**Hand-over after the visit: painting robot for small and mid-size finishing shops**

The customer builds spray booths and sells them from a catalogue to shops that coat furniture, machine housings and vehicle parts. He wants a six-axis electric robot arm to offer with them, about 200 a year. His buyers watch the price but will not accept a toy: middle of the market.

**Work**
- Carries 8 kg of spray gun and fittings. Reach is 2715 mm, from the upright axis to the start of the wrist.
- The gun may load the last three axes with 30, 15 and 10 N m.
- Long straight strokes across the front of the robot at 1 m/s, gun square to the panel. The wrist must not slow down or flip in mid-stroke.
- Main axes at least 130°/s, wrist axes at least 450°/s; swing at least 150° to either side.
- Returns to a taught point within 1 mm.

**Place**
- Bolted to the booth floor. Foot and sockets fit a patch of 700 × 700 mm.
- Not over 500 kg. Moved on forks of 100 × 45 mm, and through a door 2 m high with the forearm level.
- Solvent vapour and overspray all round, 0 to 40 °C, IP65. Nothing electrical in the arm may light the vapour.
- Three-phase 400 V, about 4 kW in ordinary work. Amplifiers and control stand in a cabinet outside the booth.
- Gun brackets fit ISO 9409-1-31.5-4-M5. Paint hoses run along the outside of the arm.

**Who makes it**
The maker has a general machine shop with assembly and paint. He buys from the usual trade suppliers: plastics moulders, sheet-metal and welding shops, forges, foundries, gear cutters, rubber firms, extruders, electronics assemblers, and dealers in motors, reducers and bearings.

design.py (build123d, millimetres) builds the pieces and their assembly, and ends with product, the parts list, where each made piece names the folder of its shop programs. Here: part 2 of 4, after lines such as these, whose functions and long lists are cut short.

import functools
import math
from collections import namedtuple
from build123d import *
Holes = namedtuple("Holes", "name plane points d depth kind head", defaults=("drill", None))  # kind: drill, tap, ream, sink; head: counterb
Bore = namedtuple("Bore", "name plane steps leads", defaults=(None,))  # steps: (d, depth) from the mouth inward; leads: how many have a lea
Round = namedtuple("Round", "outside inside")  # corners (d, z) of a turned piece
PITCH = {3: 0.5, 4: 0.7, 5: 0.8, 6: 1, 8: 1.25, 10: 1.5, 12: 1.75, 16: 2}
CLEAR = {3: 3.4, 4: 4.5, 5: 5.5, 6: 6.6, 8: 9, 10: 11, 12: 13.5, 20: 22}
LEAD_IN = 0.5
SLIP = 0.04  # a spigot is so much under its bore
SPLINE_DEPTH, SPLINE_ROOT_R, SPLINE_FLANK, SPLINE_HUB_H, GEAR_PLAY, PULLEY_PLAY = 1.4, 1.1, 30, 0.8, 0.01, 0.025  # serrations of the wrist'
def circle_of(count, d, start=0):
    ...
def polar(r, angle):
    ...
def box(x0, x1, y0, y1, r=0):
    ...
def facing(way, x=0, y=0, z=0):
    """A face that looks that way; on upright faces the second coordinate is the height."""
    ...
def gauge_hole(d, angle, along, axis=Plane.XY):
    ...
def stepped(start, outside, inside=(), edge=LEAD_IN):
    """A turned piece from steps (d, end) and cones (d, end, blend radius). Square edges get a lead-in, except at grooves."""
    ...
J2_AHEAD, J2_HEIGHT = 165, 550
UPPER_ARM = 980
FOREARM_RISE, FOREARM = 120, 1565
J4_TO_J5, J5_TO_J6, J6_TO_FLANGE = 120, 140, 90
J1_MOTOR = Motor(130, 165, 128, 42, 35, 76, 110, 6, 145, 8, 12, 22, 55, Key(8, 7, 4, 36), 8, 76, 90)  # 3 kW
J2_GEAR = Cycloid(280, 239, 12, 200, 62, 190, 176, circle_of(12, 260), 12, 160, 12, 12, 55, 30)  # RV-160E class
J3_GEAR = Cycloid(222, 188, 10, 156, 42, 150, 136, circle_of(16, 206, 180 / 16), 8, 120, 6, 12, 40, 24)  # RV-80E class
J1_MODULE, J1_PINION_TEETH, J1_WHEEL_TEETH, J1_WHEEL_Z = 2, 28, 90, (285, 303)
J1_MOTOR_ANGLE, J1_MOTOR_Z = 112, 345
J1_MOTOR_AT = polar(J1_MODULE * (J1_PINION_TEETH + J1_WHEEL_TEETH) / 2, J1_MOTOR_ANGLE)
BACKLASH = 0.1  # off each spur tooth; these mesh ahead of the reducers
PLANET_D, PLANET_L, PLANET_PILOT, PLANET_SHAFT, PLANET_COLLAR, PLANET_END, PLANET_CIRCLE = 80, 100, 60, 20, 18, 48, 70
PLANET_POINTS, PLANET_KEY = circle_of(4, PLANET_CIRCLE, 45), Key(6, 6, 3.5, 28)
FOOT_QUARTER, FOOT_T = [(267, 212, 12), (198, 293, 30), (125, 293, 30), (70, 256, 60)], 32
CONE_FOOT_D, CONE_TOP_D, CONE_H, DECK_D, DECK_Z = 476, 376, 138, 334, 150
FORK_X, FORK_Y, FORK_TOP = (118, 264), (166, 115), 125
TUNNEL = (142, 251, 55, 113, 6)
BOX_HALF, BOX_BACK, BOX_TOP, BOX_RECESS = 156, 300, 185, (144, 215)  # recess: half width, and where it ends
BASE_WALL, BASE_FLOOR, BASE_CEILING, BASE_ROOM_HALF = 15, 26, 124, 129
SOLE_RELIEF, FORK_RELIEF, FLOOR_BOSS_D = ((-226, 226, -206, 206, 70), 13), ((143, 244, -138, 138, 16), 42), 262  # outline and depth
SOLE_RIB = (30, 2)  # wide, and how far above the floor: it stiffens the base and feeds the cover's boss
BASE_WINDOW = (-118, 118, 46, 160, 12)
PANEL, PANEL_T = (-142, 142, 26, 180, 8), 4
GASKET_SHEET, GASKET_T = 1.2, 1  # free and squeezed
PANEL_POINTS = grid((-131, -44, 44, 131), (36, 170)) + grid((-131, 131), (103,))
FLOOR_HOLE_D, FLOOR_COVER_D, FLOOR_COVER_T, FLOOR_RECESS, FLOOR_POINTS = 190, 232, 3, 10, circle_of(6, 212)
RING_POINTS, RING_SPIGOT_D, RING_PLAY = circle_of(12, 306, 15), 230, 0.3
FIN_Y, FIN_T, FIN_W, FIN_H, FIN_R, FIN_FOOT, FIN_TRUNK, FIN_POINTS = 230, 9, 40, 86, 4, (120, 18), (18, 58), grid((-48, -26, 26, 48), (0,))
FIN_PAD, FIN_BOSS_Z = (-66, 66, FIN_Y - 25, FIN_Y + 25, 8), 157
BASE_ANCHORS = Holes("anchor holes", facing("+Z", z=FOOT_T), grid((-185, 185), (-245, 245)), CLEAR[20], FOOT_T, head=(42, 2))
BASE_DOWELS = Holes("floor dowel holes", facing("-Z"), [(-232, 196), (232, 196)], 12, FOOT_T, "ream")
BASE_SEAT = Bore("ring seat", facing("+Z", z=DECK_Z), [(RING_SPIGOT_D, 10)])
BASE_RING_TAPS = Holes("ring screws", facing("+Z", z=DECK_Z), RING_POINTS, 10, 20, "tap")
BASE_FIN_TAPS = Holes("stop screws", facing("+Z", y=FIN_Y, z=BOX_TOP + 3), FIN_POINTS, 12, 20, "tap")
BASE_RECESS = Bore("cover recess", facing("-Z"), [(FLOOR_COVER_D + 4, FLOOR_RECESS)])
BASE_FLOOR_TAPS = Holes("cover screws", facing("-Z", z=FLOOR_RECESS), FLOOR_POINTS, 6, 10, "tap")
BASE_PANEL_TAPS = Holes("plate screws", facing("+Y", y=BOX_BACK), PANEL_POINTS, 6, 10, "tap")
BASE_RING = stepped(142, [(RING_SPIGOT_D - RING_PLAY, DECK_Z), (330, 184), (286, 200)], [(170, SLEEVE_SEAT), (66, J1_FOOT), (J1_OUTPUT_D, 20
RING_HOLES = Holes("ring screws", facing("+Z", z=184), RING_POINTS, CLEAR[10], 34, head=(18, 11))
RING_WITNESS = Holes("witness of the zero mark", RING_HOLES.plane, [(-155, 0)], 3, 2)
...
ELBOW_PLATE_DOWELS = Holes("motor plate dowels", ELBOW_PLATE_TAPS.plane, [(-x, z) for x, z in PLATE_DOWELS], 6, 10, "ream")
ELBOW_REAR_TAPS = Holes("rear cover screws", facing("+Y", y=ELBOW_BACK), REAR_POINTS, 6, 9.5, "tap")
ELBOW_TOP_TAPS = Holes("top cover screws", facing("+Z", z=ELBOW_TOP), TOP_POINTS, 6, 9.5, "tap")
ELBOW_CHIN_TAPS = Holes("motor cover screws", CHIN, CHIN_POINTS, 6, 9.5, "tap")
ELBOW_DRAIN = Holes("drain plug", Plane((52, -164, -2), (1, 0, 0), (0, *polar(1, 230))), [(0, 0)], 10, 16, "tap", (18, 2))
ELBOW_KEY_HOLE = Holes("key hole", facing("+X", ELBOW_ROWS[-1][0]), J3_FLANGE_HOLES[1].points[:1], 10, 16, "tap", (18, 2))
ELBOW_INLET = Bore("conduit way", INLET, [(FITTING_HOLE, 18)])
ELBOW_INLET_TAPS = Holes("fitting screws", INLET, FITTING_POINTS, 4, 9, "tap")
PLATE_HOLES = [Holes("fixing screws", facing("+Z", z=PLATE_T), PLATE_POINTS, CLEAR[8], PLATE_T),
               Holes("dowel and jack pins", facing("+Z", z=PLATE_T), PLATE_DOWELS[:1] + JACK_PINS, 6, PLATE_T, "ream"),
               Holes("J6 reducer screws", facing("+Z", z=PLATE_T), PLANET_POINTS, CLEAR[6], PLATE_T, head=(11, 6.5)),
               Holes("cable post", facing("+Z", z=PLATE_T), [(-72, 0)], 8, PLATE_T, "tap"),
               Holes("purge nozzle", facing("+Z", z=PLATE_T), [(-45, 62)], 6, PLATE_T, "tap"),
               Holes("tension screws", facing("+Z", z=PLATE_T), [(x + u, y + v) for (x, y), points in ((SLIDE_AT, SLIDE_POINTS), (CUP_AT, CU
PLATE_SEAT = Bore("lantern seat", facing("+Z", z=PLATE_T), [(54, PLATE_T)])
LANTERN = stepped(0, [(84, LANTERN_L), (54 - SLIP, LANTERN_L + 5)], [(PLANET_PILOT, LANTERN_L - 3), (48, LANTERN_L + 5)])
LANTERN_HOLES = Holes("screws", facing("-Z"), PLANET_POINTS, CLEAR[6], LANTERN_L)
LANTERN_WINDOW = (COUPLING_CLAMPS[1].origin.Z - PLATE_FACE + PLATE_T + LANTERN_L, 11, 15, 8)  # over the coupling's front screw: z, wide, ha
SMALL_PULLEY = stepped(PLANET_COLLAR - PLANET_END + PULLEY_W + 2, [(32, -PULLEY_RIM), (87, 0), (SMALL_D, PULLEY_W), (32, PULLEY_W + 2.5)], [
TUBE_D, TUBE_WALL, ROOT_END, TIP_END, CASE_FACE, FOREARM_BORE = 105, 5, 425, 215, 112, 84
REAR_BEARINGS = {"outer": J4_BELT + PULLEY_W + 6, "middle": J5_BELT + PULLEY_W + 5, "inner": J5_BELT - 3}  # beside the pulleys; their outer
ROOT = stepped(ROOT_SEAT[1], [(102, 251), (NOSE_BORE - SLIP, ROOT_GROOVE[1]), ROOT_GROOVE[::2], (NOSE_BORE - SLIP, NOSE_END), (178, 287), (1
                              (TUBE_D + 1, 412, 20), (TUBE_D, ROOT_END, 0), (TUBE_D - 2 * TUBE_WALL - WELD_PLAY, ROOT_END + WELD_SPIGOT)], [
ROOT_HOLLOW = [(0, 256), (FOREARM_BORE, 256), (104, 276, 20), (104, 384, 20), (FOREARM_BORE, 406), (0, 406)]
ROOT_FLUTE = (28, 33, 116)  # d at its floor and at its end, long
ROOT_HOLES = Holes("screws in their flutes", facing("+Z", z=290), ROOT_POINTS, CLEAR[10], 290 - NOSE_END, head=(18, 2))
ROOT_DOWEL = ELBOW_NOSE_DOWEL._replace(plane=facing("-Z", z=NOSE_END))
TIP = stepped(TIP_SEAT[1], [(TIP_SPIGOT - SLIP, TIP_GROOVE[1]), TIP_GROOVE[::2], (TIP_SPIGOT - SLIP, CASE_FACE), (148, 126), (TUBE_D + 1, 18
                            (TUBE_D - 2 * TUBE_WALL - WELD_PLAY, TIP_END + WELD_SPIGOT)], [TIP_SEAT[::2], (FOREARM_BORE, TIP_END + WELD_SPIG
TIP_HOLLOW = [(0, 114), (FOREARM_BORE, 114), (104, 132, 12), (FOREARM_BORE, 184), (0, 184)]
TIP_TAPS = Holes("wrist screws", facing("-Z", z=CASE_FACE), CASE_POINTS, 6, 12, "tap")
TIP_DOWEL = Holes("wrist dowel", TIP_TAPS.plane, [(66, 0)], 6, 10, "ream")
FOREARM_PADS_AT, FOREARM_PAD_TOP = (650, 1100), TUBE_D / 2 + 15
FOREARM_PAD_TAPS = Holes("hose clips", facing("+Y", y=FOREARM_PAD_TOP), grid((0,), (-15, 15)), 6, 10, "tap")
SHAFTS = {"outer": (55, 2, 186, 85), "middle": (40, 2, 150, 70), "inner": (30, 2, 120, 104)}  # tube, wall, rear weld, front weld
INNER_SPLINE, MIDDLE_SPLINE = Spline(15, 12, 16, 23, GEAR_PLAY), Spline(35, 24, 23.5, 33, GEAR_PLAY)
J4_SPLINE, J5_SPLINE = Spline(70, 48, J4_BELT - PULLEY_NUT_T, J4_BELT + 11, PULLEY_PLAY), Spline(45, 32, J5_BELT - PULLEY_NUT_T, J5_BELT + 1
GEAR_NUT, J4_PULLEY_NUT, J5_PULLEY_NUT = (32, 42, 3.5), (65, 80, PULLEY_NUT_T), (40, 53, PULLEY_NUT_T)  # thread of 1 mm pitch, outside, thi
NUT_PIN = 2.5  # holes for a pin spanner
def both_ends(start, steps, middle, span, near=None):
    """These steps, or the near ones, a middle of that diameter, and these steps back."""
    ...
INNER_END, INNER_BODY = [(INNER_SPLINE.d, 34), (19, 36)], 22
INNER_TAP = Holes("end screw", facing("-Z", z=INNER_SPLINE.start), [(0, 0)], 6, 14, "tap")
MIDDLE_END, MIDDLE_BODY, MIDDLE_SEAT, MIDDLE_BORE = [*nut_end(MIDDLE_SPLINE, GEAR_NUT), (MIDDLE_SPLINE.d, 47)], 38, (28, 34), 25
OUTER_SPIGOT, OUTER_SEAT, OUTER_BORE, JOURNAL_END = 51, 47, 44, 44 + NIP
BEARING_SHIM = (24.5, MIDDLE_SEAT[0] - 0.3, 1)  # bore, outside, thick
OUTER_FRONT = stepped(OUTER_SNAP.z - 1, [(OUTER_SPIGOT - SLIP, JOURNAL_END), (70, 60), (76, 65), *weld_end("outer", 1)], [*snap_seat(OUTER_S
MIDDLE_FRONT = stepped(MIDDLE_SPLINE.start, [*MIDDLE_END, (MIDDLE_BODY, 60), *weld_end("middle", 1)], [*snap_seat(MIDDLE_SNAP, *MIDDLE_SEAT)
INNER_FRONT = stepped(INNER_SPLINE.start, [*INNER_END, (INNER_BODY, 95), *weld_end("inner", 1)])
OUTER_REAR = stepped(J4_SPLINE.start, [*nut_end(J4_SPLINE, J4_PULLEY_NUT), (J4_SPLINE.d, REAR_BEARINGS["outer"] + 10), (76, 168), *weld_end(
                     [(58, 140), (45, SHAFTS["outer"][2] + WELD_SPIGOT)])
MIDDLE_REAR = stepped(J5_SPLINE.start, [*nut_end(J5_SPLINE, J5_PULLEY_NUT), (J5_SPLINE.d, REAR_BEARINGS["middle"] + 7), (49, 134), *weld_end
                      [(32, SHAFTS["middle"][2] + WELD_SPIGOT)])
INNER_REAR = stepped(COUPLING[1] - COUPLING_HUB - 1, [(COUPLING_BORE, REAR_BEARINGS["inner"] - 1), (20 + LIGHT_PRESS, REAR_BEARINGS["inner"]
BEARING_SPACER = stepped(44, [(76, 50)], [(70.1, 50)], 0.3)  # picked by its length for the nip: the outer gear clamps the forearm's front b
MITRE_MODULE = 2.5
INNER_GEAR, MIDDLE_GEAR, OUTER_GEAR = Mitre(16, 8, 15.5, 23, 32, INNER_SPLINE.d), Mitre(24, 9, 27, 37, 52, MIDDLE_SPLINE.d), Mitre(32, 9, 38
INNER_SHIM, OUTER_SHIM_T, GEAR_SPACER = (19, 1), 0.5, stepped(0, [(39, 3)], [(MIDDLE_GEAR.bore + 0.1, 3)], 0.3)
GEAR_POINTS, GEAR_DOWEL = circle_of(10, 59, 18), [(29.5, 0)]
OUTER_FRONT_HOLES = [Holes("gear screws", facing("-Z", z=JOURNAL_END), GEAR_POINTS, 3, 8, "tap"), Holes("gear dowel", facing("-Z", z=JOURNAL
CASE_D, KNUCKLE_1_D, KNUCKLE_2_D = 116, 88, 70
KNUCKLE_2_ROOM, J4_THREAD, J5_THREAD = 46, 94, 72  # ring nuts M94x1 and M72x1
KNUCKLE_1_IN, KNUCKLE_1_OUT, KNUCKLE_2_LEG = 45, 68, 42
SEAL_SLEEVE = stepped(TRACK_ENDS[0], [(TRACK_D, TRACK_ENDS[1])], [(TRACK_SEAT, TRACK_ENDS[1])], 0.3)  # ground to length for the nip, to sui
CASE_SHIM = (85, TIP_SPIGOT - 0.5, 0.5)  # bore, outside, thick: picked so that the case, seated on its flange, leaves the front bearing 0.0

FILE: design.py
KNUCKLE_1_HOLES = [Holes("gear screws", facing("+Y", y=J4_TO_J5 - JOURNAL_END), GEAR_POINTS, 3, 8, "tap"), Holes("gear dowel", facing("+Y", y=J4_TO_J5 - JOURNAL_END), GEAR_DOWEL, 4, 6, "ream")]
SPINDLE_POINTS, SPINDLE_DOWEL, NOSE_POINTS = circle_of(6, 60), [(0, 30)], circle_of(6, 63, 30)
KNUCKLE_2_BORES = [Bore("spindle seat", facing("+Y", y=KNUCKLE_2_LEG), [(KNUCKLE_2_ROOM, KNUCKLE_2_LEG - 8)]), Bore("nose seat", facing("+X", KNUCKLE_2_LEG), [(KNUCKLE_2_ROOM + 1, 74)])]
KNUCKLE_2_HOLES = [Holes("spindle screws", KNUCKLE_2_BORES[0].plane, SPINDLE_POINTS, 4, 9, "tap"), Holes("spindle dowel", KNUCKLE_2_BORES[0].plane, SPINDLE_DOWEL, 4, 6, "ream"),
                   Holes("nose screws", KNUCKLE_2_BORES[1].plane, NOSE_POINTS, 3, 8, "tap")]
SPINDLE_HEAD, SPINDLE_FACE = 72, J5_TO_J6 - KNUCKLE_2_LEG
SPINDLE = stepped(MIDDLE_SPLINE.start, [*MIDDLE_END[:2], (MIDDLE_SPLINE.d, 37.2), (45, 61), (52, SPINDLE_HEAD), (KNUCKLE_2_D, SPINDLE_FACE), (KNUCKLE_2_ROOM - SLIP, SPINDLE_FACE + 6), (36, J5_TO_J6 - 26)],
                  [MIDDLE_SEAT, (MIDDLE_BORE, J5_TO_J6 - MIDDLE_SEAT[1]), (MIDDLE_SEAT[0], J5_TO_J6 - 26)])
SPINDLE_HOLES = [Holes("screws", facing("-Z", z=SPINDLE_HEAD), SPINDLE_POINTS, CLEAR[4], SPINDLE_FACE - SPINDLE_HEAD, head=(7.4, 8.5)), Holes("dowel", facing("+Z", z=SPINDLE_FACE), SPINDLE_DOWEL, 4, 7, "ream")]
NOSE = stepped(37, [(KNUCKLE_2_ROOM + 1 - SLIP, KNUCKLE_2_LEG), (KNUCKLE_2_D, 47), (56, 73)], [(37, 46), (32, 57), (37, 73)])
NOSE_HOLES = Holes("screws", facing("-Z", z=KNUCKLE_2_LEG), NOSE_POINTS, CLEAR[3], 5)
TOOL_FLANGE = stepped(INNER_SPLINE.start, [(INNER_SPLINE.d, 27), (20, 35.5), (18.4, 37.5), (20, 66), (25, 75), (40, J6_TO_FLANGE)])  # ISO 9409-1-31.5-4-M5
TOOL_RECESS = Bore("centring recess", facing("+Z", z=J6_TO_FLANGE), [(20, 5)])
TOOL_HOLES = [Holes("tool screws", TOOL_RECESS.plane, circle_of(4, 31.5, 45), 5, 8, "tap"), Holes("tool pin", TOOL_RECESS.plane, [(15.75, 0)], 5, 6, "ream")]
SPACED_SHOULDER = MIDDLE_END[-1][1] + GEAR_SPACER.outside[-1][1]
MIDDLE_CROSS = stepped(MIDDLE_SPLINE.start, both_ends(MIDDLE_SPLINE.start, MIDDLE_END, MIDDLE_BODY, J4_TO_J5, [*MIDDLE_END[:-1], (MIDDLE_SPLINE.d, SPACED_SHOULDER)]),
                       both_ends(MIDDLE_SPLINE.start, [MIDDLE_SEAT], MIDDLE_BORE, J4_TO_J5))
# Sealed bearings make each elbow a grease room of its own, with an inlet on one leg and an outlet on the other.
WRIST_PORTS = {d: Holes("grease ports", facing(side, z=way * d / 2), [(20, 0), (0, way * 20)], 10, 15, "tap", (16, 2))
               for d, side, way in ((CASE_D, "+Z", 1), (KNUCKLE_1_D, "+Z", 1), (KNUCKLE_2_D, "-Z", -1))}
CASE_GAUGE, SPINDLE_GAUGE, NOSE_GAUGE, TOOL_GAUGE = gauge_hole(CASE_D, 45, 56, facing("+X")), gauge_hole(KNUCKLE_2_D, 270, 80), gauge_hole(56, 270, 52), gauge_hole(40, 270, 81)
KNUCKLE_1_GAUGES = [gauge_hole(KNUCKLE_1_D, 45, 39, facing("+Y")), gauge_hole(KNUCKLE_1_D, 180, 55, facing("+X"))]


def inner_cross(span):
    return stepped(INNER_SPLINE.start, both_ends(INNER_SPLINE.start, INNER_END, INNER_BODY, span, [(d, z + INNER_SHIM[1]) for d, z in INNER_END]))


# ---------------------------------------------------------------- sketches and features


def outline(corners, plane=Plane.XY):
    """A sketch through corners (x, y) or (x, y, radius)."""
    ends, arcs = [], []
    for k, (x, y, *radius) in enumerate(corners):
        at, r = Vector(x, y), sum(radius)
        a, b = ((Vector(*corners[i % len(corners)][:2]) - at).normalized() for i in (k - 1, k + 1))
        half = math.radians(a.get_angle(b)) / 2
        ends.append((at + a * (r / math.tan(half)), at + b * (r / math.tan(half))))
        arcs.append([Edge.make_three_point_arc(ends[k][0], at + (a + b).normalized() * (r / math.sin(half) - r), ends[k][1])] if r else [])
    return plane * Face(Wire([e for k in range(len(corners)) for e in (Edge.make_line(ends[k - 1][1], ends[k][0]), *arcs[k])]))


def wrapped(circles, plane=Plane.XY, inset=0):
    """A sketch drawn taut round circles (x, y, radius), which are listed anticlockwise; a negative radius is a hollow."""
    ways = [math.atan2(b[1] - a[1], b[0] - a[0]) - math.acos((a[2] - b[2]) / math.dist(a[:2], b[:2])) for a, b in zip(circles, [*circles[1:], circles[0]])]

    def on(k, way):
        x, y, r = circles[k]
        return x + (r - inset) * math.cos(way), y + (r - inset) * math.sin(way)

    edges = []
    for k, way in enumerate(ways):
        last = ways[k - 1]
        edges += [Edge.make_line(on(k - 1, last), on(k, last)), Edge.make_three_point_arc(on(k, last), on(k, last + (way - last) % math.copysign(math.tau, circles[k][2]) / 2), on(k, way))]
    return plane * Face(Wire(edges))


def disc(d, plane=Plane.XY, at=(0, 0)):
    return plane * Pos(*at) * Face(Wire.make_circle(d / 2))


def shrunk(frame, by):
    x0, x1, y0, y1, r = frame
    return x0 + by, x1 - by, y0 + by, y1 - by, max(r - by, 6)


def spun(corners, plane=Plane.XY):
    """The solid of revolution with corners (d, z) about the plane's normal."""
    return Solid.revolve(outline([(d / 2, *rest) for d, *rest in corners], Plane.XZ), 360, Axis.Z).moved(plane.location)


def turned(section, plane=Plane.XY, mode=Mode.ADD):
    """Revolves a Round, or a list of corners (d, z), about the plane's normal."""
    if isinstance(section, Round):
        section = section.outside + (section.inside or [(0, section.outside[0][1]), (0, section.outside[-1][1])])[::-1]
    revolve(plane * outline([(d / 2, *rest) for d, *rest in section], Plane.XZ), Axis(plane.origin, plane.z_dir), mode=mode)


def drum(d, z0, z1, d1=None):
    return [(0, z0), (d, z0), (d1 or d, z1), (0, z1)]


def drill(*patterns):
    """Holes; a tapped or reamed one has its lead-in, and its pilot runs on beyond it."""
    for h in patterns:
        top = h.head[1] if h.head else 0
        corners = [(0, 3), (h.head[0], 3), (h.head[0], -top)] if h.head else [(0, 0)]
        if h.kind == "sink":
            corners += [(2 * h.d, 0), (h.d, -h.d / 2), (h.d, -h.depth), (0, -h.depth)]
        elif h.kind == "drill":
            corners += [(h.d, -top), (h.d, -h.depth), (0, -h.depth)]
        else:
            pilot, end = pilot_of(h)
            corners += [(h.d + 0.6, -top), (h.d, -top - 0.3), (h.d, -h.depth), (pilot, -h.depth), (pilot, -end), (0, -end - 0.18 * pilot)]
        tool = spun(corners)
        add([tool.moved(place) for place in seats(h, 0)], mode=Mode.SUBTRACT)


def pilot_of(holes):
    """The drill under a tap or reamer, and its depth."""
    return (round(holes.d - PITCH[holes.d], 2), holes.depth + 2 * PITCH[holes.d]) if holes.kind == "tap" else (holes.d - 0.2, holes.depth + 1)


def bore(*bores):
    """Stepped bores, with their lead-ins."""
    for b in bores:
        corners, top = [(0, 0)], 0
        for d, depth in b.steps:
            corners += [(d + 2 * LEAD_IN, -top), (d, -top - LEAD_IN), (d, -depth)] if (d, depth) in b.steps[:b.leads] else [(d, -top), (d, -depth)]
            top = depth
        turned(corners + [(0, -top)], b.plane, Mode.SUBTRACT)


def seats(holes, lift=None):
    """Where the heads bear: in the counterbores, or so far above the face."""
    return [holes.plane.location * Pos(x, y, lift if lift is not None else -holes.head[1] if holes.head else 0) for x, y in holes.points]


def keyway_top(d, key):
    return d / 2 - key.depth + key.h + 0.2


def keyway(d, key, z0, z1):
    extrude(outline(box(0, keyway_top(d, key), -key.w / 2, key.w / 2), Plane.XY.offset(z0)), z1 - z0, dir=(0, 0, 1), mode=Mode.SUBTRACT)


def spline_groove(spline):
    centre = spline.d / 2 - SPLINE_DEPTH + SPLINE_ROOT_R
    return wrapped([(centre, 0, SPLINE_ROOT_R), (centre + 2, 0, SPLINE_ROOT_R + polar(2, SPLINE_FLANK)[1])])


def serrate(spline):
    groove = Pos(0, 0, spline.start) * spline_groove(spline)
    extrude([groove.rotate(Axis.Z, k * 360 / spline.count) for k in range(spline.count)], spline.end - spline.start, dir=(0, 0, 1), mode=Mode.SUBTRACT)


def broach_outline(spline):
    """The corners of the broach for the hub on that serration."""
    apex = spline.d / 2 - SPLINE_DEPTH + SPLINE_ROOT_R - (SPLINE_ROOT_R - spline.play) / math.sin(math.radians(SPLINE_FLANK))
    flank = [(r, (r - apex) * math.tan(math.radians(SPLINE_FLANK))) for r in (spline.d / 2 - SPLINE_HUB_H - 0.2, spline.d / 2 + 0.05)]
    return [polar(math.hypot(r, t), math.degrees(math.atan2(t, r)) + k * 360 / spline.count) for k in range(spline.count) for r, t in [(r, -t) for r, t in flank[::-1]] + flank]


def broach(spline):
    extrude(outline(broach_outline(spline), Plane.XY.offset(spline.start - 5)), 50, dir=(0, 0, 1), mode=Mode.SUBTRACT)


def hub_bore(spline, end):
    """The steps of a serrated hub's bore."""
    return [(spline.d - 2 * SPLINE_HUB_H, spline.end - 0.5), (spline.d, end)]


def gap_flank(module, teeth, heights, backlash=BACKLASH):
    """Points (across, radial) on an involute flank, from the middle of the gap, at these heights over the pitch circle."""
    r = module * teeth / 2
    base = r * math.cos(math.radians(20))

    def involute(radius):
        return math.tan(angle := math.acos(min(1, base / radius))) - angle

    halves = [(math.pi * module / 4 + backlash / 2) / r + involute(r + h) - involute(r) for h in heights]
    return [((r + h) * math.sin(a), (r + h) * math.cos(a)) for h, a in zip(heights, halves)]


def spur_teeth(module, teeth, z0, z1):
    flank = [Vector(r, t, z0) for t, r in gap_flank(module, teeth, [k * module for k in (-1.25, -0.8, 0.1, 1.1)])]
    other = [Vector(p.X, -p.Y, z0) for p in flank]
    gap = Face(Wire([Edge.make_line(other[0], flank[0]), Edge.make_line(*flank[:2]), Edge.make_three_point_arc(*flank[1:]), Edge.make_line(flank[3], other[3]),
                     Edge.make_three_point_arc(*other[:0:-1]), Edge.make_line(other[1], other[0])]))
    extrude([gap.rotate(Axis.Z, (k + 0.5) * 360 / teeth) for k in range(teeth)], z1 - z0, dir=(0, 0, 1), mode=Mode.SUBTRACT)


def plate(sketch, thick, holes=(), d=0, windows=()):
    """A flat piece on z = 0."""
    with BuildPart() as part:
        extrude(sketch, thick, dir=(0, 0, 1))
        if cuts := [*windows, *(disc(d, at=p) for p in holes)]:
            extrude(cuts, thick, dir=(0, 0, 1), mode=Mode.SUBTRACT)
    return part.part


def round_piece(section, *patterns):
    with BuildPart() as part:
        turned(section)
        drill(*patterns)
    return part.part


# ---------------------------------------------------------------- base


@functools.cache
def base_skin():
    half = FOOT_QUARTER + [(-x, y, r) for x, y, r in FOOT_QUARTER[::-1]]
    with BuildPart() as part:
        # connector box, clear of the ring
        extrude(outline(box(-BOX_HALF - 3, BOX_HALF + 3, 100, BOX_BACK + 6, 14)), BOX_TOP, taper=1.2)
        split(bisect_by=facing("+Y", y=BOX_BACK), keep=Keep.BOTTOM)
        for side in (1, -1):
            extrude(outline(box(*sorted((side * BOX_RECESS[0], side * 200)), 60, BOX_RECESS[1], 8), Plane.XY.offset(BOX_TOP)), FORK_TOP - 2 - BOX_TOP, taper=1.5, mode=Mode.SUBTRACT)
        turned(drum(DECK_D + 14, CONE_H - 6, BOX_TOP + 1, DECK_D + 20), mode=Mode.SUBTRACT)
        extrude(outline(box(*FIN_PAD), Plane.XY.offset(BOX_TOP)), 3, taper=5)
        # foot, cone and deck
        extrude(outline(half + [(x, -y, r) for x, y, r in half[::-1]]), FOOT_T, taper=3)
        turned([(0, 20), (CONE_FOOT_D, 20), (CONE_TOP_D, CONE_H, 14), (DECK_D + 2, CONE_H + 2, 4), (DECK_D, DECK_Z), (0, DECK_Z)])
        for side in (1, -1):
            loft([outline(box(*sorted((side * FORK_X[0], side * (FORK_X[1] - lean))), -y, y, 8), Plane.XY.offset(z))
                  for y, z, lean in ((FORK_Y[0], 20, 0), (FORK_Y[1] + 2, FORK_TOP - 4, 2), (FORK_Y[1] - 4, FORK_TOP, 6))], ruled=True)
    return part.part


@functools.cache
def base_room():
    """The purged room, with its three openings."""
    with BuildPart() as part:
        turned([(0, BASE_FLOOR), (CONE_FOOT_D - 2.4 * BASE_WALL, BASE_FLOOR, 8), (CONE_TOP_D - 1.6 * BASE_WALL, BASE_CEILING - 6, 8), (270, BASE_CEILING - 6), (258, BASE_CEILING), (0, BASE_CEILING)])
        extrude(outline(box(-BASE_ROOM_HALF, BASE_ROOM_HALF, -300, 300)), DECK_Z, mode=Mode.INTERSECT)
        extrude(outline([(60, BASE_FLOOR + 2), (BOX_BACK - 16, BASE_FLOOR + 2, 8), (BOX_BACK - 16, 166, 8), (194, 166, 8), (194, BASE_CEILING - 8, 16), (60, BASE_CEILING - 8)], facing("+X")), BASE_ROOM_HALF - 1, both=True)
        extrude(outline(box(*FIN_PAD[:2], 190, *FIN_PAD[3:]), Plane.XY.offset(FIN_BOSS_Z)), 12, mode=Mode.SUBTRACT)  # boss under the stop
        extrude(outline(box(*BASE_WINDOW), facing("+Y", y=BOX_BACK - 30)), 40)
        turned(drum(FLOOR_HOLE_D, -6, 40))
        turned(drum(RING_SPIGOT_D - 8, 100, DECK_Z + 6))
    return part.part


def fork_tunnels():
    x0, x1, *rest = TUNNEL
    with BuildPart() as part:
        extrude([outline(box(*xs, *rest), facing("-Y")) for xs in ((x0, x1), (-x1, -x0))], FORK_Y[0] + 14, both=True)
    return part.part


def sole_relief():
    """The pockets in the underside."""
    with BuildPart() as part:
        extrude(outline(box(*SOLE_RELIEF[0])), SOLE_RELIEF[1], taper=5)
        extrude([outline(box(*FORK_RELIEF[0])).rotate(Axis.Z, turn) for turn in (0, 180)], FORK_RELIEF[1], taper=3)
        turned(drum(FLOOR_BOSS_D, 0, 20, FLOOR_BOSS_D + 4), mode=Mode.SUBTRACT)
        half, lift = SOLE_RIB[0] / 2, SOLE_RIB[1]
        extrude(outline([(-half, lift, 3), (half, lift, 3), (half + 3, 20), (-half - 3, 20)], facing("-Y")), BOX_BACK, both=True, mode=Mode.SUBTRACT)
    return part.part


def make_base():
    with BuildPart() as part:
        add(base_skin())
        add([base_room(), fork_tunnels(), sole_relief()], mode=Mode.SUBTRACT)
        bore(BASE_SEAT, BASE_RECESS)
        drill(BASE_ANCHORS, BASE_DOWELS, BASE_RING_TAPS, BASE_FIN_TAPS, BASE_FLOOR_TAPS, BASE_PANEL_TAPS)
    return part.part


def make_base_ring():
    with BuildPart() as part:
        turned(BASE_RING)
        extrude(outline(box(RING_HOLES.plane.origin.Z, NECK_Z, -40, 40), RING_GREASE.plane), 5, mode=Mode.SUBTRACT)
        drill(RING_HOLES, RING_WITNESS, RING_OUTPUT_HOLES, RING_SLEEVE_TAPS, RING_BRACKET_TAPS, RING_GREASE, *RING_GREASE_WAYS)
    return part.part


def make_cable_bracket():
    (x0, x1, end), top, rear = BRACKET_FOOT, RING_BRACKET_TAPS.plane.origin.Z, BRACKET_FACE - BRACKET_T
    with BuildPart() as part:
        extrude(outline([(end, top), (end, top - BRACKET_T), (rear, top - BRACKET_T, BRACKET_T), (rear, 0), (BRACKET_FACE, 0), (BRACKET_FACE, top, 2 * BRACKET_T)], facing("+X")), x1, dir=(1, 0, 0))
        extrude(outline([*BRACKET_LEG, (x0, top), (x1, top)], facing("-Y")), -end, both=True, mode=Mode.INTERSECT)
        drill(Holes("screws", RING_BRACKET_TAPS.plane.offset(BRACKET_T), RING_BRACKET_TAPS.points, CLEAR[6], BRACKET_T), BRACKET_TAP)
    return part.part

def make_cable_sleeve():
    return round_piece(SLEEVE, SLEEVE_HOLES)


def make_sleeve_bush():
    return round_piece(BUSH)


def make_floor_cover():
    return plate(disc(FLOOR_COVER_D), FLOOR_COVER_T, FLOOR_POINTS, CLEAR[6])


def make_floor_gasket():
    return plate(disc(FLOOR_COVER_D), GASKET_SHEET, FLOOR_POINTS, CLEAR[6], [disc(FLOOR_HOLE_D + 2)])


PANEL_SOCKET_TAPS = Holes("socket screws", facing("+Z", z=PANEL_T), [(x + u, y + v) for x, y in SOCKET_AT for u, v in SOCKET_POINTS], 4, PANEL_T, "tap")
PANEL_BOARD_TAPS = Holes("board spacers", facing("+Z", z=PANEL_T), [(BOARD_AT[0] + u, BOARD_AT[1] + v) for u, v in BOARD_POINTS], 3, PANEL_T, "tap")
PANEL_EARTH_TAP = Holes("earth stud", facing("+Z", z=PANEL_T), [EARTH_AT], 6, PANEL_T, "tap")


def connector_blank():
    w, h = SOCKET_CUT
    return plate(outline(box(*PANEL)), PANEL_T, PANEL_POINTS, CLEAR[6], [disc(14.5, at=AIR_AT), disc(14.5, at=EXHAUST_AT), *(outline(box(x - w / 2, x + w / 2, y - h / 2, y + h / 2, 2)) for x, y in SOCKET_AT)])


def make_connector_plate():
    with BuildPart() as part:
        add(connector_blank())
        drill(PANEL_SOCKET_TAPS, PANEL_BOARD_TAPS, PANEL_EARTH_TAP)
    return part.part


def make_connector_gasket():
    return plate(outline(box(*PANEL)), GASKET_SHEET, PANEL_POINTS, CLEAR[6], [outline(box(*BASE_WINDOW))])


def make_battery_board():
    w, h, thick = BOARD
    return plate(outline(box(-w / 2, w / 2, -h / 2, h / 2)), thick, BOARD_POINTS, 3.2, [disc(2.6, at=(CELL_AT[0] + x, CELL_AT[1] + y)) for x, y in CELL_PEGS])


FIN_HOLES = Holes("screws", facing("+Z", z=FIN_FOOT[1]), FIN_POINTS, CLEAR[12], FIN_FOOT[1])
FIN_SIDE = [(FIN_FOOT[0] / 2, 0), (FIN_FOOT[0] / 2, FIN_FOOT[1]), (FIN_TRUNK[0] / 2, FIN_FOOT[1], FIN_R), (FIN_TRUNK[0] / 2, FIN_TRUNK[1]), (FIN_T / 2, FIN_TRUNK[1], FIN_R), (FIN_T / 2, FIN_H)]
FIN_SLOPE = Plane(Pos(0, FIN_W / 2, FIN_TRUNK[1] + FIN_R) * Rot(-50, 0, 0))  # the conduit's loop passes over it with the arm leaning back


def make_j1_stop():
    with BuildPart() as part:
        extrude(outline(FIN_SIDE + [(-x, *rest) for x, *rest in FIN_SIDE[::-1]], facing("-Y")), FIN_W / 2, both=True)
        split(bisect_by=FIN_SLOPE, keep=Keep.BOTTOM)
        drill(FIN_HOLES)
    return part.part


# ---------------------------------------------------------------- turret


def turret_side(x, inset):
    return outline([(y - math.copysign(inset, y), z - math.copysign(inset, z - J2_HEIGHT), r - inset) for y, z, r in TURRET_SIDE], facing("+X", x))


def motor_bulge(z, inset):
    return wrapped([(0, 20, 120), (0, J1_MOTOR_AT[1] + 2, 102), (*J1_MOTOR_AT, 102)], Plane.XY.offset(z), inset)


def lobe(circles, heights):
    with BuildPart() as part:
        extrude(outline(box(-260, -40, *heights), facing("+X")), 130, both=True, taper=2)
        extrude(wrapped(circles), J2_HEIGHT, dir=(0, 0, 1), mode=Mode.INTERSECT)
    return part.part


@functools.cache
def turret_skin():
    """The outside, before the slant is taken off."""
    with BuildPart() as part:
        loft([turret_side(*station) for station in TURRET_STATIONS], ruled=True)
        turned([(0, NECK_Z), (NECK_D, NECK_Z), (NECK_D, COLLAR_Z - 8, 8), (COLLAR_D, COLLAR_Z + 4, 8), (COLLAR_D, 420), (0, 420)])
        loft([motor_bulge(300, 52), motor_bulge(330, 5), motor_bulge(420, 0)], ruled=True)
        loft([wrapped([(0, 60, 60), (0, J1_MOTOR_AT[1] + 2, 42), (*J1_MOTOR_AT, 42)], Plane.XY.offset(z), inset) for z, inset in ((250, 24), (268, 0), (310, 0))], ruled=True)
        turned(drum(J2_FLANGE_D, TURRET_PAD_X, -140, J2_FLANGE_D + 2), facing("+X", 0, -J2_AHEAD, J2_HEIGHT))
        extrude(outline(LUG_SIDE, facing("+X")), LUG_HALF, both=True, taper=3)
        extrude(outline(box(-19, 19, -16, 16, 4), J1_MARK.offset(-10)), 10, taper=5)
        turned(drum(OUTLET_PAD_D + 4, -20, 0, OUTLET_PAD_D), OUTLET)
        add([lobe(*sizes) for sizes in LOBES])
    return part.part


@functools.cache
def turret_room():
    """The motor room, open to the slant, to J2 and to the conduit."""
    j2 = facing("+X", 0, -J2_AHEAD, J2_HEIGHT)
    with BuildPart() as mouth:
        extrude(turret_side(-150, TURRET_RIM), 320, dir=(1, 0, 0))
        split(bisect_by=SLANT.offset(-30))
    with BuildPart() as part:
        loft([turret_side(x, TURRET_WALL + inset) for x, inset in ((-154, 10), (-147, 3.5), (0, 0), (175, 4))], ruled=True)
        split(bisect_by=SLANT.offset(-RIM_T - 3), keep=Keep.BOTTOM)
        add(mouth.part)
        extrude(wrapped([(0, 0, 128), (*J1_MOTOR_AT, 87)], Plane.XY.offset(WELL_Z)), 90, dir=(0, 0, 1))
        # the ring behind the J2 flange with its rib, and the pads on the floor
        turned(drum(300, -160, -138), j2, Mode.SUBTRACT)
        extrude(outline(box(*FLOOR_RIB), j2), -140, mode=Mode.SUBTRACT)
        extrude(outline(box(-62, 62, -62, 62, 14), TURRET_MOTOR_SEAT.plane), -10, mode=Mode.SUBTRACT)
        turned(drum(100, WELL_Z - 2, J1_MOTOR_Z), mode=Mode.SUBTRACT)
        turned(drum(24, -36, 0, 21), TURRET_POST_TAP.plane, Mode.SUBTRACT)
        turned(drum(228, -180, -130), j2)
        turned(drum(FITTING_BORE, -24, 0), OUTLET)
    return part.part


def make_turret():
    with BuildPart() as part:
        add(turret_skin())
        split(bisect_by=SLANT, keep=Keep.BOTTOM)
        add(turret_room(), mode=Mode.SUBTRACT)
        bore(TURRET_J1_SEAT, TURRET_SEAL_SEAT, TURRET_MOTOR_SEAT, TURRET_J2_SEAT, TURRET_PIN_SEAT, TURRET_OUTLET)
        drill(TURRET_J1_TAPS, TURRET_MOTOR_TAPS, TURRET_POST_TAP, TURRET_J2_TAPS, TURRET_COVER_TAPS, TURRET_OUTLET_TAPS, TURRET_GREASE, TURRET_GREASE_WAY)
    return part.part


def on_slant(sketch, lift=0):
    """What a sketch that is drawn out along x marks on the slant, laid flat."""
    prism = Solid.extrude(sketch, (700, 0, 0))
    return SLANT.offset(lift).to_local_coords((prism & Face.make_rect(2000, 2000, SLANT.offset(lift))).faces()[0])


def make_shoulder_plate():
    window = on_slant(disc(HOOD_D - 2 * HOOD_T, facing("+X", -300, -J2_AHEAD, J2_HEIGHT)), GASKET_T + COVER_T)
    return plate(on_slant(turret_side(-300, 2)), COVER_T, COVER_POINTS, CLEAR[6], [window])


def make_shoulder_gasket():
    return plate(on_slant(turret_side(-300, 3)), GASKET_SHEET, COVER_POINTS, CLEAR[6], [on_slant(turret_side(-300, TURRET_RIM))])


HOOD_START = SLANT.origin.X + (GASKET_T + COVER_T) * math.sqrt(2)
HOOD_VALVE = Holes("purge valve", facing("+Z", 84, 0, HOOD_D / 2), [(0, 0)], CLEAR[6], 4)


def make_shoulder_hood():
    with BuildPart() as part:
        turned([(HOOD_D - 2 * HOOD_T, -150), (HOOD_D, -150), (HOOD_D, HOOD_END - CAP_H), (HOOD_D - 2 * HOOD_T, HOOD_END - CAP_H)], facing("+X"))
        split(bisect_by=Plane((HOOD_START, 0, 0), z_dir=SLANT.z_dir))
        drill(HOOD_VALVE)
    return part.part


def make_hood_cap():
    inside = HOOD_D - 2 * HOOD_T
    return round_piece([(0, -HOOD_T), (HOOD_D, -HOOD_T, CAP_R), (HOOD_D, CAP_H - HOOD_T), (inside, CAP_H - HOOD_T), (inside, 0, CAP_R - HOOD_T), (0, 0)])


def make_j1_pinion():
    with BuildPart() as part:
        turned(J1_PINION)
        spur_teeth(J1_MODULE, J1_PINION_TEETH, *J1_PINION_FACE)
        keyway(J1_MOTOR.shaft, J1_MOTOR.key, 0, J1_PINION_FACE[1])
    return part.part


def flats(across, z0, z1):
    extrude([outline(box(-20, 20, *sorted((side * across / 2, side * 20))), Plane.XY.offset(z0)) for side in (1, -1)], z1 - z0, mode=Mode.SUBTRACT)


def make_stop_pin():
    return round_piece(STOP_PIN, STOP_PIN_TAP)


def horn(stop):
    """As cast."""
    with BuildPart() as part:
        loft([outline([(x0, -y0), (x1, -y1, 3), (x1, y1, 3), (x0, y0)], Plane.XY.offset(z)).rotate(Axis.Z, stop.angle) for z, x0, y0, x1, y1 in stop.horn], ruled=True)
    return part.part


def motor_flange(section, gear, stop, holes, gauge):
    with BuildPart() as part:
        turned(section)
        add(horn(stop))
        turned(drum(gear.ring + 2 * HORN_GAP, -80, 0), mode=Mode.SUBTRACT)
        for tap in cup_taps(stop):
            extrude(outline(box(-30, stop.cup[0] / 2 + 1, -40, 40), tap.plane), 15, mode=Mode.SUBTRACT)  # seat of a cup
        drill(*holes, *cup_taps(stop), gauge)
    return part.part


def make_j2_flange():
    return motor_flange(J2_FLANGE, J2_GEAR, J2_STOP, J2_FLANGE_HOLES, J2_FLANGE_GAUGE)


def make_j3_flange():
    return motor_flange(J3_FLANGE, J3_GEAR, J3_STOP, J3_FLANGE_HOLES, J3_FLANGE_GAUGE)


def make_j2_stop_cup():
    return round_piece(stop_cup(J2_STOP))


def make_j3_stop_cup():
    return round_piece(stop_cup(J3_STOP))


def make_zero_mark():
    w, h, thick = ZERO_MARK
    with BuildPart() as part:
        extrude(outline(box(-w / 2, w / 2, -h / 2, h / 2, 2)), thick)
        extrude(outline(box(-w / 2, -2, -1, 1)), thick, mode=Mode.SUBTRACT)  # slot for the calibration blade
    return part.part


# ---------------------------------------------------------------- upper arm


def arm_section(z, inner, outer, half, wall=0):
    inner, outer, half = inner - wall, outer + wall, half - wall
    return outline([(inner, -half, 8), (inner + 4, 0, 300), (inner, half, 8), (outer, half, 7), (outer - ARM_CROWN, 0, 200), (outer, -half, 7)], Plane.XY.offset(z))


@functools.cache
def arm_skin():
    with BuildPart() as part:
        loft([arm_section(*row) for row in ARM_ROWS])
        for d, z, scoop in ((J2_HUB_D, 0, LOWER_SCOOP), (J3_HUB_D, UPPER_ARM, UPPER_SCOOP)):
            turned(drum(d, -440, HUB_X), Plane((0, 0, z), (0, 0, 1), (1, 0, 0)))
            extrude(outline(scoop, facing("-Y", z=z)), 200, both=True, mode=Mode.SUBTRACT)
        for x, z in HOSE_PADS:
            extrude(outline(box(x, x + 14, z - HOSE_PAD[1] / 2, z + HOSE_PAD[1] / 2, 3), facing("-Y")), HOSE_PAD[0] / 2, both=True, taper=1.2)
        turned(drum(HATCH_PAD_D + 2, -12, 0, HATCH_PAD_D), HATCH)
    return part.part


@functools.cache
def arm_room():
    """The cable way with its hatch and the clamp's bosses, and the pocket over each hub."""
    with BuildPart() as part:
        loft([arm_section(*row, ARM_WALL) for row in ARM_ROWS])
        extrude(outline(box(-500, 0, -200, 200), Plane.XY.offset(150)), UPPER_ARM - 270, mode=Mode.INTERSECT)
        for pocket, floor, z in zip((LOWER_POCKET, UPPER_POCKET), POCKET_FLOORS, (0, UPPER_ARM)):
            extrude(wrapped(pocket, facing("+X", floor, 0, z)), 130, dir=(-1, 0, 0))
            turned([(0, -330), (2 * pocket[0][2] - 4, -330), (2 * pocket[0][2] - 4, HUB_FLOOR_X - 3, 4), (0, HUB_FLOOR_X - 3)], facing("+X", z=z))
        turned(drum(HATCH_D, -26, 6), HATCH)
        d, high = CLAMP_BOSS
        for seat in seats(ARM_CLAMP_TAPS, 0):
            turned(drum(d + 2, -high, 0, d), Plane(seat), Mode.SUBTRACT)
    return part.part


def arm_lugs(stock=0):
    """As cast; stock is what stands on them with the hub's face."""
    lugs = []
    for hub in HUBS:
        with BuildPart() as part:
            extrude(outline(box(HUB_X - hub.depth, HUB_X + 5, -200, 200), facing("-Y", z=hub.z)), 200, both=True, taper=1.2)
            extrude([outline(corners, facing("+X", HUB_X + stock, 0, hub.z)) for corners in hub.lugs], 50, dir=(-1, 0, 0), mode=Mode.INTERSECT)
        lugs += part.solids()
    return lugs


def lug_cuts(hub):
    """For the face of each lug: a plane on the hub's face, and three places of the cutter."""
    root, aside = (hub.d + LUG_CUTTER) / 2 + 1.5, (hub.stop.cup[2] - LUG_CUTTER) / 2
    return [(Plane(facing("+X", HUB_X, 0, hub.z).location * Rot(0, 0, hub.stop.angle + way + side * (hub.stop.spread + OVERRUN))),
             [(root, side * aside), (root, side * (aside - 11)), (root + 40, side * aside)][::side]) for way, side in zip(hub.travel, (-1, 1))]


def make_upper_arm():
    with BuildPart() as part:
        add([arm_skin(), *arm_lugs()])
        add(arm_room(), mode=Mode.SUBTRACT)
        for hub in HUBS:
            extrude([wrapped([(*p, LUG_CUTTER / 2) for p in places], plane) for plane, places in lug_cuts(hub)], hub.depth + 0.5, dir=(-1, 0, 0), mode=Mode.SUBTRACT)
        extrude(outline(box(*MARK_FLAT), J3_MARK), LUG_CUTTER, mode=Mode.SUBTRACT)
        for holes, gear in zip(ARM_HOLES, (J2_GEAR, J3_GEAR)):
            turned(drum(gear.out_circle + 30, 0, 4), holes.plane, Mode.SUBTRACT)  # face under the heads
        bore(*ARM_SEATS)
        drill(*ARM_HOLES, *ARM_POST_TAPS, *ARM_HOSE_TAPS, *ARM_GREASE, *ARM_GREASE_WAYS, ARM_GAUGE, ARM_HATCH_TAPS, ARM_CLAMP_TAPS)
    return part.part


def make_arm_cover():
    return plate(disc(HATCH_LID_D), LID_T, HATCH_POINTS, CLEAR[6])


def make_post():
    with BuildPart() as part:
        turned(POST)
        flats(POST_FLATS, POST_L - 12, POST_L)
        drill(POST_TAP)
    return part.part


GUIDE_HOLES = Holes("sleeves", facing("+Y", y=GUIDE_EAR), ARM_POST_TAPS[0].points, GUIDE_SLEEVE_D, 2 * GUIDE_EAR)
CLAMP_HOLES = Holes("screws", facing("+Y", y=CLAMP_EAR), ARM_CLAMP_TAPS.points, CLEAR[6], CLAMP_EAR)


def make_conduit_guide():
    wide, high = GUIDE_EYE
    quarter = [(GUIDE_SPAN / 2 + 5, GUIDE_EAR - 2, 2), (GUIDE_SPAN / 2 - 7, GUIDE_EAR + 4.5, -4.5), ((wide - high) / 2, 0, high / 2 + GUIDE_WALL)]
    half = quarter + [(-x, y, r) for x, y, r in quarter[::-1]]
    with BuildPart() as part:
        extrude(wrapped(half + [(-x, -y, r) for x, y, r in half]), GUIDE_W / 2, both=True)
        with BuildSketch():
            SlotOverall(wide, high)
        extrude(amount=GUIDE_W / 2, both=True, mode=Mode.SUBTRACT)
        fillet([edge for side in part.faces().filter_by(Plane.XY) for edge in side.inner_wires()[0].edges()], GUIDE_MOUTH_R)
        drill(GUIDE_HOLES)
    return part.part


def make_clamp_half():
    side = [(CLAMP_SPAN / 2 + 7, 0), (CLAMP_SPAN / 2 + 7, CLAMP_EAR, 2), (CLAMP_SPAN / 2 - 12, CLAMP_EAR, 6.5), (21, CLAMP_H, 24)]
    with BuildPart() as part:
        extrude(outline(side + [(-x, *rest) for x, *rest in side[::-1]]), CLAMP_W / 2, both=True)
        Cylinder((CONDUIT_D - CLAMP_GRIP) / 2, CLAMP_W, mode=Mode.SUBTRACT)
        drill(CLAMP_HOLES)
    return part.part


# ---------------------------------------------------------------- elbow

AHEAD = facing("-Y", z=FOREARM_RISE)  # along the forearm


@functools.cache
def elbow_skin():
    """The outside, before the chin is taken off."""
    with BuildPart() as part:
        loft([wrapped(circles, facing("+X", x)) for x, *circles in ELBOW_ROWS], ruled=True)
        turned([(0, ELBOW_PAD_X), (J3_FLANGE_D - 4, ELBOW_PAD_X), (J3_FLANGE_D - 2, -150, 10), (200, -110), (0, -110)], facing("+X"))
        turned([(0, 110), (NOSE_D, 110), (NOSE_D, 205, 40), (180, NOSE_END), (0, NOSE_END)], AHEAD)
        turned(drum(82, -14, 0, 80), INLET)
        extrude([outline(box(x - RIB[0] / 2, x + RIB[0] / 2, *RIB[1:], 3), RIB_FACE) for x in RIBS], -10, taper=-10)
        extrude(outline(TOP_LID, ELBOW_TOP_TAPS.plane), -RIM_T - 5)
        extrude(outline(box(*REAR_LID), facing("-Y", y=ELBOW_BACK)), RIM_T)
    return part.part


@functools.cache
def elbow_room():
    """The motor room, with the rims, lugs and openings in its walls."""
    rows = [(ELBOW_ROWS[0][0] + ELBOW_WALL + 1, *ELBOW_ROWS[0][1:]), (ELBOW_ROWS[1][0] + ELBOW_WALL + 2, *ELBOW_ROWS[1][1:]),
            *((x - math.copysign(ELBOW_WALL, x) * bool(x), *circles) for x, *circles in ELBOW_ROWS[2:])]
    with BuildPart() as part:
        loft([wrapped(circles, facing("+X", x), ELBOW_WALL) for x, *circles in rows], ruled=True)
        split(bisect_by=CHIN.offset(-RIM_T), keep=Keep.BOTTOM)
        turned([(0, 120), (NOSE_D - 24, 120), (NOSE_D - 24, 205, 20), (160, NOSE_END - 28, 6), (NOSE_BORE - 8, NOSE_END - 28), (NOSE_BORE - 8, NOSE_END + 6), (0, NOSE_END + 6)], AHEAD)
        turned(drum(J3_FLANGE_D, -190, ELBOW_PAD_X + 26), facing("+X"), Mode.SUBTRACT)
        turned(drum(88, -18, 0), INLET, Mode.SUBTRACT)
        for port in (ELBOW_DRAIN, ELBOW_KEY_HOLE):
            turned(drum(24, -14, 0, 30), Plane(seats(port, 0)[0]), Mode.SUBTRACT)
        extrude(outline(TOP_LID, ELBOW_TOP_TAPS.plane), -RIM_T + 1, mode=Mode.SUBTRACT)
        split(bisect_by=facing("+Y", y=ELBOW_BACK - RIM_T + 1), keep=Keep.BOTTOM)
        extrude([outline(corners, Plane.XY.offset(z)) for corners, z in FEED_RIBS], FEED_RIB_H, dir=(0, 0, 1), mode=Mode.SUBTRACT)
        extrude([wrapped(lug, AHEAD.offset(PLATE_FACE + PAD_H)) for lug in PLATE_LUGS], 21, dir=(0, -1, 0), mode=Mode.SUBTRACT)
        extrude([wrapped(pad, AHEAD.offset(PLATE_FACE)) for pad in PLATE_PADS], PAD_H, dir=(0, -1, 0), mode=Mode.SUBTRACT)
        turned(drum(176, -190, -140), facing("+X"))
        turned(drum(FITTING_HOLE - 8, -30, 6), INLET)
        extrude(outline(TOP_WINDOW, ELBOW_TOP_TAPS.plane.offset(6)), -34)
        extrude(outline(box(*REAR_WINDOW), facing("-Y", y=ELBOW_BACK + 6)), 40)
        extrude([wrapped(notch, facing("-Y", y=ELBOW_BACK + 6)) for notch in REAR_NOTCHES], 40, dir=(0, -1, 0))
        extrude(wrapped(CHIN_OUTLINE, CHIN.offset(6), CHIN_RIM), 24, dir=-CHIN.z_dir)
    return part.part


def make_elbow_housing():
    with BuildPart() as part:
        add(elbow_skin())
        split(bisect_by=CHIN, keep=Keep.BOTTOM)
        add(elbow_room(), mode=Mode.SUBTRACT)
        bore(ELBOW_J3_SEAT, ELBOW_NOSE_SEAT, ELBOW_INLET)
        drill(ELBOW_J3_TAPS, ELBOW_NOSE_TAPS, ELBOW_NOSE_DOWEL, ELBOW_PLATE_TAPS, ELBOW_PLATE_DOWELS, ELBOW_REAR_TAPS, ELBOW_TOP_TAPS, ELBOW_CHIN_TAPS, ELBOW_INLET_TAPS, ELBOW_DRAIN, ELBOW_KEY_HOLE)
    return part.part


CHIN_HOLES = Holes("screws", facing("+Z", z=CHIN_T), CHIN_POINTS, CLEAR[6], CHIN_T, head=(13, 1.6))

def blister(lower=0):
    """The flat wedge on the cover; lowered by its wall, it is the hollow."""
    with BuildPart() as part:
        loft([wrapped(CHIN_OUTLINE, Plane.XY.offset(4 - lower), BLISTER_RIM), wrapped(BLISTER_TOP, Plane.XY.offset(BLISTER_H - lower))])
    return part.part


def make_motor_cover():
    with BuildPart() as part:
        loft([wrapped(CHIN_OUTLINE), wrapped(CHIN_OUTLINE, Plane.XY.offset(CHIN_T), 0.4)])
        add(blister())
        add(blister(BLISTER_WALL), mode=Mode.SUBTRACT)
        drill(CHIN_HOLES)
    return part.part


def make_motor_cover_gasket():
    return plate(wrapped(CHIN_OUTLINE), GASKET_SHEET, CHIN_POINTS, CLEAR[6], [wrapped(CHIN_OUTLINE, inset=CHIN_RIM)])


def make_top_cover():
    return plate(outline(TOP_LID), LID_T, TOP_POINTS, CLEAR[6])


def make_top_gasket():
    return plate(outline(TOP_LID), GASKET_SHEET, TOP_POINTS, CLEAR[6], [outline(TOP_WINDOW)])


def from_behind(frame):
    x0, x1, *rest = frame
    return outline(box(-x1, -x0, *rest))


def make_rear_cover():
    return plate(from_behind(REAR_LID), LID_T, REAR_POINTS, CLEAR[6])


def make_rear_gasket():
    return plate(from_behind(REAR_LID), GASKET_SHEET, REAR_POINTS, CLEAR[6], [from_behind(REAR_WINDOW)])


def travelled(at, d, travel, angle):
    """What a circle sweeps between these two distances along that angle."""
    return wrapped([(at[0] + u, at[1] + v, d / 2) for u, v in (polar(way, angle) for way in travel)])


def jack_tap(jack, z):
    """Through the lug of a flange whose underside is at that height."""
    return Holes("jack screw", Plane(Rot(0, 0, jack.angle) * facing("+X", jack.lug[1], jack.aside, z + jack.thick / 2).location), [(0, 0)], JACK_SCREW[0], jack.lug[1] - jack.lug[0] + 1, "tap")


JACK_TAPS = [jack_tap(CUP_JACK, CUP_SEAT - CUP_FLANGE_T), jack_tap(SLIDE_JACK, 0)]


def slide_blank():
    slots = [travelled(p, CLEAR[8], SLIDE_TRAVEL, SLIDE_ANGLE + 180) for p in SLIDE_POINTS]
    return plate(outline(SLIDE_OUTLINE), SLIDE_T, PLANET_POINTS, CLEAR[6], [disc(PLANET_PILOT + 0.3), *slots])


def make_reducer_slide():
    with BuildPart() as part:
        add(slide_blank())
        drill(JACK_TAPS[1])
    return part.part


def make_reducer_cup():
    with BuildPart() as part:
        extrude(wrapped(CUP_OUTLINE, Plane.XY.offset(CUP_SEAT)), CUP_FLANGE_T, dir=(0, 0, -1))
        extrude([Pos(0, 0, CUP_SEAT) * travelled(p, CLEAR[8], CUP_TRAVEL, BELT_ANGLES[0] + 180) for p in CUP_POINTS], CUP_FLANGE_T, dir=(0, 0, -1), mode=Mode.SUBTRACT)
        turned(drum(CUP_D, CUP_SEAT, SLIDE_T))
        bore(CUP_ROOM)
        drill(CUP_HOLES, JACK_TAPS[0])
    return part.part


def motor_plate_blank(middle):
    windows = [Pos(*SLIDE_AT) * outline(SLIDE_WINDOW), travelled(CUP_AT, CUP_D + 2, CUP_TRAVEL, BELT_ANGLES[0])]
    return plate(outline(PLATE_OUTLINE), PLATE_T, [(0, 0)], middle, windows)


def dowel_slot():
    """The second dowel's slot points at the first."""
    first, second = (Vector(*p) for p in PLATE_DOWELS)
    return (*(tuple(second + (second - first).normalized() * way)[:2] for way in (-1, 1)), 6)


def make_motor_plate():
    *ends, wide = dowel_slot()
    with BuildPart() as part:
        add(motor_plate_blank(48))
        extrude(wrapped([(*end, wide / 2) for end in ends]), PLATE_T, dir=(0, 0, 1), mode=Mode.SUBTRACT)
        bore(PLATE_SEAT)
        drill(*PLATE_HOLES)
    return part.part


def make_lantern():
    z, wide, half, floor = LANTERN_WINDOW
    with BuildPart() as part:
        turned(LANTERN)
        extrude(wrapped([(-half, z, wide / 2), (half, z, wide / 2)], facing("+Y", y=floor)), 40, dir=(0, 1, 0), mode=Mode.SUBTRACT)
        drill(LANTERN_HOLES)
    return part.part


def belt_groove(d):
    return wrapped([(d / 2 - GROOVE_DEPTH + GROOVE_R, 0, GROOVE_R), (d / 2 + 4, 0, GROOVE_R + 0.4)])  # HTD 8M


def belt_grooves(d, teeth, z):
    extrude([(Pos(0, 0, z) * belt_groove(d)).rotate(Axis.Z, k * 360 / teeth) for k in range(teeth)], PULLEY_W, dir=(0, 0, 1), mode=Mode.SUBTRACT)


def make_drive_pulley():
    """Its flange is behind the belt and its mate's ahead of it, so that it enters the belt from the rear."""
    with BuildPart() as part:
        turned(SMALL_PULLEY)
        belt_grooves(SMALL_D, SMALL_TEETH, 0)
        keyway(PLANET_SHAFT, PLANET_KEY, SMALL_PULLEY.inside[0][1], SMALL_PULLEY.inside[-1][1])
    return part.part


def large_blank(belt, spline, boss, bearing):
    return stepped(belt, [(LARGE_D, belt + PULLEY_W), (122, belt + PULLEY_W + PULLEY_RIM), (boss, bearing)], hub_bore(spline, bearing))


J4_PULLEY, J5_PULLEY = large_blank(J4_BELT, J4_SPLINE, 77, REAR_BEARINGS["outer"]), large_blank(J5_BELT, J5_SPLINE, 50, REAR_BEARINGS["middle"])


def large_pulley(section, spline):
    with BuildPart() as part:
        turned(section)
        belt_grooves(LARGE_D, LARGE_TEETH, section.outside[0][1])
        broach(spline)
    return part.part


def make_j4_pulley():
    return large_pulley(J4_PULLEY, J4_SPLINE)


def make_j5_pulley():
    return large_pulley(J5_PULLEY, J5_SPLINE)


def pin_holes(nut):
    _, outside, thick = nut
    return Holes("for a pin spanner", facing("+Z"), circle_of(4, outside - 2 * NUT_PIN, 45), NUT_PIN, thick)


def thin_nut(nut):
    d, outside, thick = nut
    return round_piece(stepped(-thick, [(outside, 0)], [(d, 0)], 0), pin_holes(nut))


def make_j4_pulley_nut():
    return thin_nut(J4_PULLEY_NUT)


def make_j5_pulley_nut():
    return thin_nut(J5_PULLEY_NUT)


# ---------------------------------------------------------------- forearm and its three nested shafts


def tube(d, wall, z0, z1):
    return round_piece([(d - 2 * wall, z0), (d, z0), (d, z1), (d - 2 * wall, z1)])


def root_flutes():
    floor, end, length = ROOT_FLUTE
    return [spun(drum(floor, 0, length, end), Plane(seat)) for seat in seats(ROOT_HOLES, 0)]


def make_forearm_root():
    with BuildPart() as part:
        turned(ROOT)
        turned(ROOT_HOLLOW, mode=Mode.SUBTRACT)
        add(root_flutes(), mode=Mode.SUBTRACT)
        drill(ROOT_HOLES, ROOT_DOWEL)
    return part.part


def make_forearm_tube():
    return tube(TUBE_D, TUBE_WALL, ROOT_END, FOREARM - TIP_END)


def make_hose_pad():
    """Its underside is hollowed to the tube."""
    length, wide = HOSE_PAD
    with BuildPart() as part:
        extrude(outline(box(-wide / 2, wide / 2, TUBE_D / 2 - 8, FOREARM_PAD_TOP, 2)), length / 2, both=True)
        Cylinder(TUBE_D / 2, length, mode=Mode.SUBTRACT)
        drill(FOREARM_PAD_TAPS)
    return part.part


def make_forearm_tip():
    with BuildPart() as part:
        turned(TIP)
        turned(TIP_HOLLOW, mode=Mode.SUBTRACT)
        drill(TIP_TAPS, TIP_DOWEL)
    return part.part


def shaft_tube(name):
    d, wall, rear, front = SHAFTS[name]
    return tube(d, wall, rear, FOREARM - front)


def make_outer_tube():
    return shaft_tube("outer")


def make_middle_tube():
    return shaft_tube("middle")


def make_inner_tube():
    return shaft_tube("inner")


def far_spline(spline, span):
    return spline._replace(start=span - spline.start, end=span - spline.end)


def far_tap(span):
    return INNER_TAP._replace(plane=facing("+Z", z=span - INNER_SPLINE.start))


def shaft(section, *splines, holes=()):
    with BuildPart() as part:
        turned(section)
        for spline in splines:
            serrate(spline)
        drill(*holes)
    return part.part


def make_outer_front_end():
    return shaft(OUTER_FRONT, holes=OUTER_FRONT_HOLES)


def make_middle_front_end():
    return shaft(MIDDLE_FRONT, MIDDLE_SPLINE)


def make_inner_front_end():
    return shaft(INNER_FRONT, INNER_SPLINE, holes=[INNER_TAP])


def make_outer_rear_end():
    return shaft(OUTER_REAR, J4_SPLINE)


def make_middle_rear_end():
    return shaft(MIDDLE_REAR, J5_SPLINE)


def make_inner_rear_end():
    with BuildPart() as part:
        turned(INNER_REAR)
        shaft_key(COUPLING_BORE, COUPLING_KEY, COUPLING_KEY_AT, Mode.SUBTRACT)
    return part.part


def make_bearing_spacer():
    return round_piece(BEARING_SPACER)


def make_bearing_shim():
    inside, outside, thick = BEARING_SHIM
    return plate(disc(outside), thick, [(0, 0)], inside)


def make_inner_shim():
    return plate(disc(INNER_SHIM[0]), INNER_SHIM[1], [(0, 0)], INNER_GEAR.bore + 0.2)


def make_outer_shim():
    return plate(disc(OUTER_GEAR.back_d), OUTER_SHIM_T, GEAR_POINTS + GEAR_DOWEL, CLEAR[4], [disc(OUTER_GEAR.bore + 0.3)])


def make_gear_spacer():
    return round_piece(GEAR_SPACER)


def make_case_shim():
    inside, outside, thick = CASE_SHIM
    return plate(disc(outside), thick, [(0, 0)], inside)


def make_j4_seal_sleeve():
    return round_piece(SEAL_SLEEVE)


# ---------------------------------------------------------------- wrist


def on_cone(gear, height, scale=1):
    """(r, z) of a point so high over the pitch cone at the heel, or scaled toward the apex."""
    r = MITRE_MODULE * gear.teeth / 2
    return scale * (r + height / math.sqrt(2)), scale * (r - height / math.sqrt(2))


def toe_scale(gear):
    return 1 - gear.width * math.sqrt(2) / (MITRE_MODULE * gear.teeth)
